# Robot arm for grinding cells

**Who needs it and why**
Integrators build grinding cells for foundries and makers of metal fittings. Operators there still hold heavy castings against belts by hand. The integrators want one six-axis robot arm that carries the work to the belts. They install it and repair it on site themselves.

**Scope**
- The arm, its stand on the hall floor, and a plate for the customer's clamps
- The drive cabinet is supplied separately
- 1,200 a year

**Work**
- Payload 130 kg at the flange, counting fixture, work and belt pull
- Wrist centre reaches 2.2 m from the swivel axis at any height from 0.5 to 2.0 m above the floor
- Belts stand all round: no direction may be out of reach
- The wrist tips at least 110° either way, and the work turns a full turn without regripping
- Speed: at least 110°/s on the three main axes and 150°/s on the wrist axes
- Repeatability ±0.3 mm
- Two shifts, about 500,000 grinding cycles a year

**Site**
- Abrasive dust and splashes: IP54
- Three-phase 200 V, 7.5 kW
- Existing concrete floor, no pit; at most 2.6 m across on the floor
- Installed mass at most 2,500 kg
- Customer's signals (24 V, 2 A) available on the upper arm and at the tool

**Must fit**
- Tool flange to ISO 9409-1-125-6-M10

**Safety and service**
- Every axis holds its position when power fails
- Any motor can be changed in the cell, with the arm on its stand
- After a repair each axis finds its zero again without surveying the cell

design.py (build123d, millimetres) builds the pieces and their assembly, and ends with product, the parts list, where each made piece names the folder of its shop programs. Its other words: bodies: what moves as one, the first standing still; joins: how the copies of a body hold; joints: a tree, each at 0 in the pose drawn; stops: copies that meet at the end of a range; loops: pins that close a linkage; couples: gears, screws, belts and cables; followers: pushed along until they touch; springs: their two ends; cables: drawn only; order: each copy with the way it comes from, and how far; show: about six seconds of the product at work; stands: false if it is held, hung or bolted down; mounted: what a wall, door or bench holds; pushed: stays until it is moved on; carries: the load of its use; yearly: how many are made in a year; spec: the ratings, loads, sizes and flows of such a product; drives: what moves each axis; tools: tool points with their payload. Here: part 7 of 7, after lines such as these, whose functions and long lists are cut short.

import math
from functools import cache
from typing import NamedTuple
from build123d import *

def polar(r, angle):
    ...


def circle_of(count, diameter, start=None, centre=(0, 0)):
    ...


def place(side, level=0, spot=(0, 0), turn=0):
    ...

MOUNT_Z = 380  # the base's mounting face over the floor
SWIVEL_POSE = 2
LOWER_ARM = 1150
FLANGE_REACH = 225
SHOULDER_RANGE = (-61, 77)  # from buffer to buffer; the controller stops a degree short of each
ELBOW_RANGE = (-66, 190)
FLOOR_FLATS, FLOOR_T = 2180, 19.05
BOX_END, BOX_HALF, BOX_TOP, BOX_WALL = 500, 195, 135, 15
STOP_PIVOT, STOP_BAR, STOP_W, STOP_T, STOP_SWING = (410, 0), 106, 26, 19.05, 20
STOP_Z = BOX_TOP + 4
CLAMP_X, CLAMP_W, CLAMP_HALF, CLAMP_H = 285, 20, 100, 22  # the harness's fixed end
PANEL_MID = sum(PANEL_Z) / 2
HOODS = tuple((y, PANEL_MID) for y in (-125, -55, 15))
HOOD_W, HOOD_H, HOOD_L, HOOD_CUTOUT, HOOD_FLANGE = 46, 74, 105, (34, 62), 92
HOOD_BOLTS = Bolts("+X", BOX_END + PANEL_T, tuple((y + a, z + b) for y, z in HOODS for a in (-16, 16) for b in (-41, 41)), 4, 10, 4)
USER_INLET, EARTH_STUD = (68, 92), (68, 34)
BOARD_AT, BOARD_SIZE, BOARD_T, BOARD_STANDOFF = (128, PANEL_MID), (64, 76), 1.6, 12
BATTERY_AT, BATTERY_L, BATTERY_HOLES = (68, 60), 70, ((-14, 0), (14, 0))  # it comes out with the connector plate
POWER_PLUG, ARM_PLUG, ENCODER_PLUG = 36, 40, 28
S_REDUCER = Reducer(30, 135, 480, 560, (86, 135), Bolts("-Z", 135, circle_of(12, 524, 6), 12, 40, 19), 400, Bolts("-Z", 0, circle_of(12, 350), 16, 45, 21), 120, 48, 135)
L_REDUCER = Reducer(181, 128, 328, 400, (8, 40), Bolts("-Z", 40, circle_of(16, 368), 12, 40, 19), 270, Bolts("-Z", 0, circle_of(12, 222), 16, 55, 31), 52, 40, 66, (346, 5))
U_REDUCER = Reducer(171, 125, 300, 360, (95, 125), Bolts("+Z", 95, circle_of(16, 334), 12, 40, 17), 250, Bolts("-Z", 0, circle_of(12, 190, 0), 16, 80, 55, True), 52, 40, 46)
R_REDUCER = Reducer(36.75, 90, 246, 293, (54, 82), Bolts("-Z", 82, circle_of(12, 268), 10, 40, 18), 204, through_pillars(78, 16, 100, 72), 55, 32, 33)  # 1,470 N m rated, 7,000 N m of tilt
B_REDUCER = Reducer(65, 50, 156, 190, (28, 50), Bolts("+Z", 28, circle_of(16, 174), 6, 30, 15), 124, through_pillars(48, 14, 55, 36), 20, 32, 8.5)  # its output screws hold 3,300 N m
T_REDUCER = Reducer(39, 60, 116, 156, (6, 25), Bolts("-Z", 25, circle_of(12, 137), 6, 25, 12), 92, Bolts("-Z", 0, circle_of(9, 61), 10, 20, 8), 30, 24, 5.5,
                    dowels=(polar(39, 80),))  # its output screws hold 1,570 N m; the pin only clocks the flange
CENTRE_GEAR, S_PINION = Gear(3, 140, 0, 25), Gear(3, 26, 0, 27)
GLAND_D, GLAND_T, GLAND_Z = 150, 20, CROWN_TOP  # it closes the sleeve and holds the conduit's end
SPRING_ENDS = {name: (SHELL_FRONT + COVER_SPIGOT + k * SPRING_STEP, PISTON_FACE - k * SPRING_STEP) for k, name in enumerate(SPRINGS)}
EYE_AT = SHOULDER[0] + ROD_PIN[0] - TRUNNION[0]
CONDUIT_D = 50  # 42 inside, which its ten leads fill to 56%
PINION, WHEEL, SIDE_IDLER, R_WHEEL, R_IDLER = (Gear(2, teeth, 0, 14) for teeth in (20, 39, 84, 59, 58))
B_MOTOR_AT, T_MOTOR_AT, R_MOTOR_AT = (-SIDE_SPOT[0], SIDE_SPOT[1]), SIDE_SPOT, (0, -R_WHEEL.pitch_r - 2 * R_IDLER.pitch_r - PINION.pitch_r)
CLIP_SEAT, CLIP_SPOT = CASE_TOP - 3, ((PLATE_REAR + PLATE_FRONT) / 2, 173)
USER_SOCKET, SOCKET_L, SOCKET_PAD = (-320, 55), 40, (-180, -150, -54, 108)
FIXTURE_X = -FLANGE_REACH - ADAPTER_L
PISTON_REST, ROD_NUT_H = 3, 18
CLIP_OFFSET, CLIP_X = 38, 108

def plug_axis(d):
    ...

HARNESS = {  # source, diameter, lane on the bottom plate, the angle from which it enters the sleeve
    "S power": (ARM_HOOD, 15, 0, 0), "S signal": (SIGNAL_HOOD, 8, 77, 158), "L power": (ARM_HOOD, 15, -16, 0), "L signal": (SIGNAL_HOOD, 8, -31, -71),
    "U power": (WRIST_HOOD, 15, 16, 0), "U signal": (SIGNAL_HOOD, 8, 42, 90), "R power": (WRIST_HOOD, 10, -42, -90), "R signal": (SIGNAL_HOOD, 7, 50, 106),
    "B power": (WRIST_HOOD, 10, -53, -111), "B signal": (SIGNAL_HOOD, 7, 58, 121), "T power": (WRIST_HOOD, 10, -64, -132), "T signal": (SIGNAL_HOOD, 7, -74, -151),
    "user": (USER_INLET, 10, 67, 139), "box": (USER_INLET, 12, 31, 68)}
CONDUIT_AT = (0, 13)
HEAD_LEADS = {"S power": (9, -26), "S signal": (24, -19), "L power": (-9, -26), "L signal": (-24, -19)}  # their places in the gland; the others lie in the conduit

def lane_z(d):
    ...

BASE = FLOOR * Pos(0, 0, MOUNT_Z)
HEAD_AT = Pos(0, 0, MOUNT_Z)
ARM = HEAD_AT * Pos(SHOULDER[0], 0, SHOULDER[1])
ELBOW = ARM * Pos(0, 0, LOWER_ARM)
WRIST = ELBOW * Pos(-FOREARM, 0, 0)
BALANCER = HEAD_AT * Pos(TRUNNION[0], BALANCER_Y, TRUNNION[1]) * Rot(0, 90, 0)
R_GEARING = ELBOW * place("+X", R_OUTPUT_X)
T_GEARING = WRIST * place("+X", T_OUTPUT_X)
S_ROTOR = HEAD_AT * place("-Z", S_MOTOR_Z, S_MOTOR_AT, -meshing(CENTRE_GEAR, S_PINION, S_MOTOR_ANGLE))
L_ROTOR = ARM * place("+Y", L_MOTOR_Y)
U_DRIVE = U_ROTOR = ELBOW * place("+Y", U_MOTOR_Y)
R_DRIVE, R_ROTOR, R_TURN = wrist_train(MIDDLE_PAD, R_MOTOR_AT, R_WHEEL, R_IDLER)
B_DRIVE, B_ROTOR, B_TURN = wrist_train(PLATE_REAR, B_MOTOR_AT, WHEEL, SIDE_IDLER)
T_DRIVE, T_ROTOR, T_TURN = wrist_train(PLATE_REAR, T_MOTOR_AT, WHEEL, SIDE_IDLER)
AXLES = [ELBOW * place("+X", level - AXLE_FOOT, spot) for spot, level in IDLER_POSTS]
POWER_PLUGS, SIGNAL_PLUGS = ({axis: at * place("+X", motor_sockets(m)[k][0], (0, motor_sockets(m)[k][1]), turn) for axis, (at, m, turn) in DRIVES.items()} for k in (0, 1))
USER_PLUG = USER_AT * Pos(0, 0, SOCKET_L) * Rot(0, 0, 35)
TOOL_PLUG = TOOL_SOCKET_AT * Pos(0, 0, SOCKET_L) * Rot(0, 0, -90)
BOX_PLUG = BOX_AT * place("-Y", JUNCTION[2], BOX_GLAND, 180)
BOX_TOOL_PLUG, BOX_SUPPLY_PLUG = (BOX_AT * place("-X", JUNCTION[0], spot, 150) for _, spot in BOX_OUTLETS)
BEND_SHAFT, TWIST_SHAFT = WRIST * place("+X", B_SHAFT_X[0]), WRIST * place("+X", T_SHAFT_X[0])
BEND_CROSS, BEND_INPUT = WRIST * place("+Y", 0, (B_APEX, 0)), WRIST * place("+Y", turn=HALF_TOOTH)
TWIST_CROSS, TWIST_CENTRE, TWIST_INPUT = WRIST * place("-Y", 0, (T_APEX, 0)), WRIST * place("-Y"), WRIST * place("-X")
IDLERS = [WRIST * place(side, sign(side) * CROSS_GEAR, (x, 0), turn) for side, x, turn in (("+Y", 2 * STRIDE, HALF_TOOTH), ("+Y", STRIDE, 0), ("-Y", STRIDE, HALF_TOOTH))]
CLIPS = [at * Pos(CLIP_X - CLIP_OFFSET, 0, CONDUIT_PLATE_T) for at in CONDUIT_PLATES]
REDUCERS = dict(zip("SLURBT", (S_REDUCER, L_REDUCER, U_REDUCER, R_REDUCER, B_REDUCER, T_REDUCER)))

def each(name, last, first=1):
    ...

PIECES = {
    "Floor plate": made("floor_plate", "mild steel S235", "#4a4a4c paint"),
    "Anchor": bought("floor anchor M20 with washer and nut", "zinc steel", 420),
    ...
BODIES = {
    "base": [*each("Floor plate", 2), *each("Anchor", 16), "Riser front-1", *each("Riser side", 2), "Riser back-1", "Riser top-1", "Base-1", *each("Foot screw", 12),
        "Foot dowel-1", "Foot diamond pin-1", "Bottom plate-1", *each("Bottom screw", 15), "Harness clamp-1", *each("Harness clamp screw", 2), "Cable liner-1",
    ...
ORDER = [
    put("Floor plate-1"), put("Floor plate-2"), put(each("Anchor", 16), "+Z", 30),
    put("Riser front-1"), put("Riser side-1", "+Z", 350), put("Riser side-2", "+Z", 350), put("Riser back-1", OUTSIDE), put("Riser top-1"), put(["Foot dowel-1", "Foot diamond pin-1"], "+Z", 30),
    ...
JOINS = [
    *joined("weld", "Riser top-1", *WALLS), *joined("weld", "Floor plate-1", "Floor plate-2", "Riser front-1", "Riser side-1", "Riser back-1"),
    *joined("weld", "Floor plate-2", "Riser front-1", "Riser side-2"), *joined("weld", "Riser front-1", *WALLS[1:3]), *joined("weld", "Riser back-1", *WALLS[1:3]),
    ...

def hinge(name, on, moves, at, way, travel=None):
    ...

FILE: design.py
def spindle(body, on, at, way):
    return hinge(body, on, body, at, way)


JOINTS = [
    hinge("swivel", "base", "head", HEAD_AT, "+Z", [-180 - SWIVEL_POSE, 180 - SWIVEL_POSE]),
    hinge("shoulder", "head", "lower arm", ARM, "-Y", list(SHOULDER_RANGE)),
    hinge("elbow", "lower arm", "elbow", ELBOW, "+Y", list(ELBOW_RANGE)),
    hinge("roll", "elbow", "forearm", R_GEARING, "+X", [-360, 360]),
    hinge("bend", "forearm", "hand", WRIST, "+Y", [-130, 130]),
    hinge("twist", "hand", "flange", T_GEARING, "+X", [-360, 360]),
    hinge("stop bar", "base", "stop bar", BASE * place("+Z", STOP_Z, STOP_PIVOT), "+Z", [-STOP_SWING, STOP_SWING]),
    hinge("trunnions", "head", "balancer", BALANCER, "+Y", [-24, 17]),
    {"name": "stroke", "type": "slide", "on": "balancer", "moves": "balancer rod", "at": list(BALANCER.position), "axis": [-1, 0, 0], "range": [-PISTON_REST, 201]},
    spindle("centre gear", "head", HEAD_AT, "+Z"), spindle("S rotor", "head", S_ROTOR, "+Z"), spindle("L rotor", "head", L_ROTOR, "-Y"), spindle("U rotor", "elbow", U_ROTOR, "+Y"),
    *(spindle(body, "elbow", at, "+X") for body, at in (("roll wheel", R_GEARING), ("bend shaft", BEND_SHAFT), ("twist shaft", TWIST_SHAFT), ("R rotor", R_ROTOR), ("B rotor", B_ROTOR), ("T rotor", T_ROTOR))),
    *(spindle(f"{axis} idler", "elbow", axle, "+X") for axis, axle in zip("RBT", AXLES)),
    *(spindle(body, "forearm", at, "+Y") for body, at in (("bend input", BEND_INPUT), ("bend idler 2", IDLERS[1]), ("bend idler 1", IDLERS[0]), ("bend cross shaft", BEND_CROSS),
                                                          ("twist centre shaft", TWIST_CENTRE), ("twist idler", IDLERS[2]), ("twist cross shaft", TWIST_CROSS))),
    spindle("twist input", "hand", TWIST_INPUT, "+X"),
]


def mesh(follows, drive, ratio, follower, driver):
    return {"follows": follows, "drive": drive, "ratio": ratio, "between": [follower, driver]}


def reduced(follows, drive, axis):
    return mesh(follows, drive, REDUCERS[axis].ratio, f"{axis} input gear-1", f"{axis} reducer carrier-1") | {"unit": True}


def idled(axis, name, body, wheel, idler, idler_copy):
    """From a wrist wheel through its idler to the motor's pinion."""
    return [mesh(f"{axis} idler", body, -wheel.teeth / idler.teeth, idler_copy, f"{name} wheel-1"), mesh(f"{axis} rotor", f"{axis} idler", -idler.teeth / PINION.teeth, f"{name} pinion-1", idler_copy)]


# Roll also turns bend and twist, and bend turns twist; the motors make up for it, but a couple has one driver only
# The shim behind each mitre gear is picked at fitting, for the pair's backlash.
COUPLES = [
    reduced("centre gear", "swivel", "S"), mesh("S rotor", "centre gear", -CENTRE_GEAR.teeth / S_PINION.teeth, "Swivel pinion-1", "Centre gear-1"),
    reduced("L rotor", "shoulder", "L"), reduced("U rotor", "elbow", "U"),
    reduced("roll wheel", "roll", "R"), *idled("R", "Roll", "roll wheel", R_WHEEL, R_IDLER, "Roll idler-1"),
    reduced("bend input", "bend", "B"), mesh("bend idler 2", "bend input", -1, "Idler-2", "Cheek gear-4"), mesh("bend idler 1", "bend idler 2", -1, "Idler-1", "Idler-2"),
    mesh("bend cross shaft", "bend idler 1", -1, "Cheek gear-1", "Idler-1"), mesh("bend shaft", "bend cross shaft", -1, "Hollow mitre gear-1", "Mitre gear-1"),
    *idled("B", "Bend", "bend shaft", WHEEL, SIDE_IDLER, "Side idler-1"),
    reduced("twist input", "twist", "T"), mesh("twist centre shaft", "twist input", -1, "Mitre gear-3", "Mitre gear-4"),
    mesh("twist idler", "twist centre shaft", -1, "Idler-3", "Cheek gear-3"), mesh("twist cross shaft", "twist idler", -1, "Cheek gear-2", "Idler-3"),
    mesh("twist shaft", "twist cross shaft", 1, "Mitre gear-5", "Mitre gear-2"),
    *idled("T", "Twist", "twist shaft", WHEEL, SIDE_IDLER, "Side idler-2"),
]


MOTOR_TORQUES = {"Swivel": (28.4, 71), "Arm": (28.4, 71), "Wrist": (8.3, 21)}  # rated and peak, N m
REDUCER_YIELD, MESH_YIELD = 0.88, 0.98


def drive(joint, kind, k, ratio, meshes, speed):
    rated, peak = (round(torque * ratio * REDUCER_YIELD * MESH_YIELD ** meshes, -1) for torque in MOTOR_TORQUES[kind])
    return {"joint": joint, "by": [f"{kind} motor stator-{k}", f"{kind} motor rotor-{k}"], "rated": rated, "peak": peak, "speed": speed, "brake": True}


DRIVE_LIST = [
    drive("swivel", "Swivel", 1, S_REDUCER.ratio * CENTRE_GEAR.teeth / S_PINION.teeth, 1, 130),
    drive("shoulder", "Arm", 1, L_REDUCER.ratio, 0, 130),  # the balancer adds 3,600 N m at 40 degrees, 2,900 at -45
    drive("elbow", "Arm", 2, U_REDUCER.ratio, 0, 130),
    drive("roll", "Wrist", 1, R_REDUCER.ratio * R_WHEEL.teeth / PINION.teeth, 2, 215),
    drive("bend", "Wrist", 2, B_REDUCER.ratio * WHEEL.teeth / PINION.teeth, 6, 180) | {"with": "roll"},
    drive("twist", "Wrist", 3, T_REDUCER.ratio * WHEEL.teeth / PINION.teeth, 6, 300) | {"with": "bend"},  # and with roll
]


def at(frame, *xyz):
    return (frame * Pos(*xyz)).position


def along(body, frame, *points):
    return [(body, at(frame, *xyz)) for xyz in points]


def into(body, plug, d):
    """The last stretch of a lead, straight into an angle plug."""
    return along(body, plug, (d + 45, 0, plug_axis(d)), (d, 0, plug_axis(d)))


def cable(d, finish, *stretches):
    way = [stop for stretch in stretches for stop in stretch]
    ahead = [(way[min(k + 1, len(way) - 1)][1] - p).normalized() + (p - way[max(k - 1, 0)][1]).normalized() if 0 < k < len(way) - 1
             else way[k + (k == 0)][1] - way[k - (k > 0)][1] for k, (_, p) in enumerate(way)]
    return {"d": d, "finish": finish, "through": [[body, list(p), list(heading.normalized())] for (body, p), heading in zip(way, ahead)]}


PLUG_X, BATTERY_PLUG, ENCODER_FEED = BOX_END - BOARD_STANDOFF - BOARD_T - 4, (BOARD_AT[0] - 11, BOARD_AT[1] - 24), (BOARD_AT[0], BOARD_AT[1] + 24)
GREY, DARK = "#77746e plastic", "#3a3a3c plastic"
HOOD_MOUTH, HOOD_AXIS, ON_FLOOR = HOOD_BOLTS.level + HOOD_L + 55, PANEL_MID - 15, FLOOR_T - MOUNT_Z


def from_cabinet(y, fan):
    return along("base", BASE, (HOOD_MOUTH, y, HOOD_AXIS), (HOOD_MOUTH + 60, y, HOOD_AXIS - 3), (830 + fan, y - 10, -15), (880 + fan, y - 35, -170), (915 + fan, y - 55, -280),
                 (980 + fan, y - 75, ON_FLOOR + 30), (1070 + fan, y - 90, ON_FLOOR + 23), (1250, y - 110, ON_FLOOR + 22))


def through_swivel(source, d, lane, angle, top):
    """From the connector plate through the clamp, along its lane on the bottom plate, and up the liner to its place in the gland.
    Thick leads go straight between the deck's screws; thin ones go round and enter from their own angle."""
    z, bend, (y, high) = lane_z(d), 3 * d + 8, source
    rise, out = Vector(*(polar(52 - 3 * d, angle) if angle else (-10, lane))), Vector(*polar(1, angle))
    ring, sweep, way = 70 + abs(lane), 3.5 * d, 1 if angle > 0 else -1
    centre = rise + out * bend + Vector(*polar(sweep, angle - way * 90), z)
    turn = [*((*polar(ring, a), z) for a in range(way * 40, angle - way * 45, way * 30)), *(tuple(centre + Vector(*polar(sweep, angle + way * a))) for a in (0, 40, 80))] if angle else []
    arc = [rise + out * bend * (1 - math.sin(math.radians(a))) + Vector(0, 0, z + bend * (1 - math.cos(math.radians(a)))) for a in (0, 10, 50, 90)]
    return (along("base", BASE, (BOX_END - 14, y, high), (465, y, high), (385, (y + lane) / 2, (high + z) / 2), *((CLAMP_X + x, lane, z) for x in (CLAMP_W, 0, -115)), *turn, *map(tuple, arc))
            + along("head", HEAD_AT, (*top, GLAND_Z - 30), (*top, GLAND_Z)))


CONDUIT_LEADS = [name for name in HARNESS if name not in HEAD_LEADS]
IN_CONDUIT = dict(zip(CONDUIT_LEADS, ((0, 0), *circle_of(len(CONDUIT_LEADS) - 1, 29))))
CLIP_AXIS = (CLIP_OFFSET, 0, CONDUIT_D / 2 + 2.5)
CONDUIT_END = (CLIP_SPOT[0] + 35, CLIP_SPOT[1] + CLIP_AXIS[0], CLIP_SEAT + CLIP_AXIS[2])
LOOP_Y, LOOP_R = 440, 152  # the conduit crosses the elbow on its axis and comes back in a loop, whose slack serves the whole range


def harness_lead(name):
    (u, v), (x, y) = IN_CONDUIT[name], CONDUIT_AT
    return cable(HARNESS[name][1], GREY, through_swivel(*HARNESS[name], (x + u, y + v)))


def head_lead(name, finish, *way):
    top, (axis, kind) = HEAD_LEADS[name], name.split()
    plug = (POWER_PLUGS[axis], ARM_PLUG) if kind == "power" else (SIGNAL_PLUGS[axis], ENCODER_PLUG)
    return cable(HARNESS[name][1], finish, through_swivel(*HARNESS[name], top), along("head", HEAD_AT, (*top, GLAND_Z + GLAND_T + 5), *way), into("head", *plug))


def elbow_loop():
    x, (_, y, z) = CLIP_SPOT[0], CONDUIT_END
    shares = [(math.sin(math.radians(a)), (1 - math.cos(math.radians(a))) / 2) for a in range(0, 181, 45)]
    return along("elbow", ELBOW, *((x - 15 - LOOP_R * out, LOOP_Y + (y - LOOP_Y) * across, z * across) for out, across in shares), CONDUIT_END)


def from_conduit(name, r, y, *stretches):
    """A lead from the conduit's end, aside of the buffer's way, and round the elbow's disc at its own radius."""
    (u, v), (x0, y0, z0) = IN_CONDUIT[name], CONDUIT_END
    start = along("elbow", ELBOW, (x0, y0 + u, z0 + v), (x0 + 70, 186 + u / 2, (z0 + v + r) / 2 + 5), (-70, 180 + u / 2, r + 6))
    return cable(HARNESS[name][1], GREY, start, along("elbow", ELBOW, *((r * math.cos(math.radians(a)), y, r * math.sin(math.radians(a))) for a in (80, 40, 0, -35))), *stretches)

def wrist_leads(axis, y, fan):
    power, signal = POWER_PLUGS[axis], SIGNAL_PLUGS[axis]
    return [from_conduit(f"{axis} power", 135, 170 + fan, along("elbow", ELBOW, (160, (y + 170) / 2, -180), (160, y + 15, -285)), into("elbow", power, POWER_PLUG)),
            from_conduit(f"{axis} signal", 150, 170 + fan, along("elbow", ELBOW, (180, (y + 170) / 2, -170), (180, y, -255)), into("elbow", signal, ENCODER_PLUG))]


# Supply: 3 x 200 V, 25 A, from the cabinet's servo amplifiers, which is left out; its stop buttons drop the contactors and the brakes.
# Hood 1: motor power of S and L, 3 x 200 V, 33 A rated, 84 A peak, 6 mm2, on 100 A contacts and 90 A plugs, with their 24 V 1 A brakes.
# Hood 2: the same for U; motor power of R, B and T, 3 x 200 V, 11 A rated, 28 A peak, 2.5 mm2, on 46 A plugs, with their 24 V 0.5 A brakes.
# Hood 3: the six encoders, 5 V 0.2 A each, serial pairs; the battery board keeps them at 3.6 V while the cabinet is off.
# Inlet gland: user signals, 24 V 2 A, through the harness to the user socket, the junction box and the tool lines.
# S and L have their own leads from the sockets; U, R, B, T and the user signals share the conduit from the crown gland to the elbow.
# The fourteen leads are robot cable for 180 degrees of twist a metre. The base's clamp grips them, and next their plugs, a metre or more further on:
# between these they lie loose in liner, gland and conduit, and the 25 mm that the swing draws in come out of their bows on bottom plate and head.
# At the base they end in crimp contacts, which are released from the hoods' sockets, so a lead is drawn out upward and no plug passes the sleeve.
# Earth: the stud on the connector plate, on bare metal, and a core in each power lead to its motor's frame.
# The harness's air line, the ties that hold the leads on head, elbow and forearm, and what grips the work on the fixture are left out
CABLES = [
    *(cable(40, DARK, from_cabinet(y, fan)) for (y, _), fan in zip(HOODS, (0, 12, 24))),
    cable(8, "#b4c23c plastic", along("base", BASE, (BOX_END + 8, EARTH_STUD[0] + 24, EARTH_STUD[1] - 14), (520, 115, 14), (550, 122, -8), (570, 105, -130), (585, 95, -290),
                                      (620, 70, ON_FLOOR + 20), (690, 55, ON_FLOOR + 8), (800, 55, ON_FLOOR + 7), (1250, 25, ON_FLOOR + 7))),
    cable(13, DARK, along("base", BASE, (BOX_END - 14, *USER_INLET), (BOX_END + 40, *USER_INLET), (680, 75, 80), (790, 75, -60), (840, 75, -240),
                          (890, 75, ON_FLOOR + 35), (960, 72, ON_FLOOR + 11), (1050, 65, ON_FLOOR + 9), (1250, 50, ON_FLOOR + 9))),
    cable(4, DARK, along("base", BASE, (BOX_END - BATTERY_L, *BATTERY_AT), (412, 80, 56), (420, 110, 47), (452, *BATTERY_PLUG), (PLUG_X, *BATTERY_PLUG))),
    cable(6, GREY, along("base", BASE, (PLUG_X, *ENCODER_FEED), (455, *ENCODER_FEED), (425, 100, 108), (435, 35, 105), (BOX_END - 14, HOODS[2][0], 90))),
    head_lead("S power", DARK, (0, -48, 350), (-45, -105, 378), (-105, -162, 372), (-160, -195, 400), (-178, -185, 480)),
    head_lead("S signal", GREY, (14, -38, 360), (-40, -95, 396), (-105, -143, 392), (-152, -168, 420), (-155, -175, 520)),
    head_lead("L power", DARK, (-22, -52, 340), (-58, -108, 356), (-100, -170, 350), (-165, -260, 365), (-165, -340, 470)),
    head_lead("L signal", GREY, (-40, -42, 350), (-72, -105, 380), (-118, -165, 386), (-152, -255, 385), (-160, -390, 480)),
    *map(harness_lead, CONDUIT_LEADS),
    # The conduit's bow beside the shoulder is the slack for the arm's forward lean
    cable(CONDUIT_D, GREY, along("head", HEAD_AT, (*CONDUIT_AT, GLAND_Z), (*CONDUIT_AT, GLAND_Z + GLAND_T), (-20, 60, 390), (-60, 135, 435), (-175, 335, 430), (-230, 420, 510)),
          along("lower arm", ARM, (10, 425, 155)), *(along("lower arm", clip, (CLIP_AXIS[0], way * 10, CLIP_AXIS[2])) for clip in CLIPS for way in (1, -1)),
          along("lower arm", ARM, (125, LOOP_Y - 3, 840), *((LOOP_R * math.cos(math.radians(a)), LOOP_Y, LOWER_ARM + LOOP_R * (math.sin(math.radians(a)) - 1)) for a in (0, 45, 90))), elbow_loop()),
    from_conduit("U power", 142, 108, along("elbow", ELBOW, (125, 30, -112), (129, -50, -118)), into("elbow", POWER_PLUGS["U"], ARM_PLUG)),
    from_conduit("U signal", 158, 100, along("elbow", ELBOW, (145, 10, -120), (110, -115, -115)), into("elbow", SIGNAL_PLUGS["U"], ENCODER_PLUG)),
    *wrist_leads("R", R_MOTOR_AT[0], 0), *wrist_leads("B", B_MOTOR_AT[0], -15), *wrist_leads("T", T_MOTOR_AT[0], 15),
    from_conduit("user", 165, 160, along("elbow", ELBOW, (190, 40, -200), (160, -170, -300), (0, -235, -315), (-177, -235, -284), (-270, -238, -218), (-275, -215, -110),
                                                    (-300, -190, -10), (USER_SOCKET[0], -190, USER_SOCKET[1] - 16))),
    cable(18, GREY, into("elbow", BOX_PLUG, ENCODER_PLUG)[::-1], along("elbow", ELBOW, (-165, -215, 173)), into("elbow", USER_PLUG, POWER_PLUG)),
    cable(20, GREY, into("elbow", BOX_TOOL_PLUG, POWER_PLUG)[::-1], along("elbow", ELBOW, (-420, -145, 130), (-495, -120, 62), (-690, -115, 46)),
          along("forearm", ELBOW, (-810, -115, -31), (-862, -110, -175), (-802, -80, -268), (-715, -20, -222), (-740, 70, -110), (-820, 90, 40), (-900, 0, 112), (-1010, -135, 50),
                (-1127, -155, -34), (-1154, -140, -137), (-1088, -100, -209), (-1030, -20, -170), (-1150, 0, -130)),
          along("flange", WRIST, (-70, 50, -185), (FIXTURE_X + 135, 140, -190)), into("flange", TOOL_PLUG, POWER_PLUG)),
    from_conduit("box", 178, 178, along("elbow", ELBOW, (205, 40, -210), (172, -180, -312), (0, -248, -328), (-177, -248, -298), (-345, -205, -272), (-450, -110, -197),
                                                    (-579, -100, -142), (-640, -100, -49), (-609, -108, 18), (-560, -65, 105), (-480, -15, 145), (-405, 5, 185)),
          into("elbow", BOX_SUPPLY_PLUG, ENCODER_PLUG)),
]

product = {
    "name": "Six-axis industrial robot arm, 130 kg, for a grinding cell",
    "yearly": 1200,
    "pieces": PIECES,
    "bodies": BODIES,
    "joins": JOINS,
    "joints": JOINTS,
    "stops": [*({"joint": "stop bar", "at": way * STOP_SWING, "between": ["Stop bar-1", "Base-1"]} for way in (-1, 1)),
              *({"joint": "shoulder", "at": angle, "between": ["Lower arm-1", f"Shoulder buffer-{k}"]} for k, angle in enumerate(SHOULDER_RANGE, 1)),
              *({"joint": "elbow", "at": angle, "between": ["Elbow bracket-1", "Elbow buffer-1"]} for angle in ELBOW_RANGE)],
    "followers": [{"joint": "stop bar", "between": ["Stop bar-1", "Stop dog-1"], "pushed": True}],
    "loops": [{"between": ["balancer rod", "lower arm"], "at": list(at(BALANCER, 0, 0, EYE_AT)), "axis": [0, 1, 0]}],
    "couples": COUPLES,
    # Coil springs, drawn as tubes of their fitted length
    "springs": [{"copy": f"{name}-1", "from": ["balancer", list(at(BALANCER, 0, 0, start))], "to": ["balancer rod", list(at(BALANCER, 0, 0, end))]} for name, (start, end) in SPRING_ENDS.items()],
    "drives": DRIVE_LIST,
    "tools": [{"on": "Tool flange-1", "at": list(at(WRIST, -FLANGE_REACH, 0, 0)), "payload_kg": 130}],
    "carries": [{"on": ["Tool flange-1"], "newtons": 1275}],
    "cables": CABLES,
    "order": ORDER,
    "show": [{"move": {"swivel": 45, "shoulder": 35, "elbow": 10, "bend": -35}, "seconds": 1.5},
             {"move": {"swivel": 20, "shoulder": 45, "elbow": 25, "roll": 40, "twist": 90}, "seconds": 1.2},
             {"move": {"swivel": -50, "shoulder": 25, "elbow": -10, "roll": -50, "bend": 45, "twist": -270}, "seconds": 2},
             {"move": {"swivel": 0, "shoulder": 0, "elbow": 0, "roll": 0, "bend": 0, "twist": 0}, "seconds": 1.5}],
    "stands": False,
    "mounted": each("Floor plate", 2) + each("Anchor", 16),
    "spec": {"grams": 2150000,  # 1,300 kg for the robot; floor plate, riser, junction box and fixture are estimated at 850 kg
             "volts": 200, "watts": 7500, "ip": 54, "mates": [["Tool flange-1", "PCD 125"]]},
}
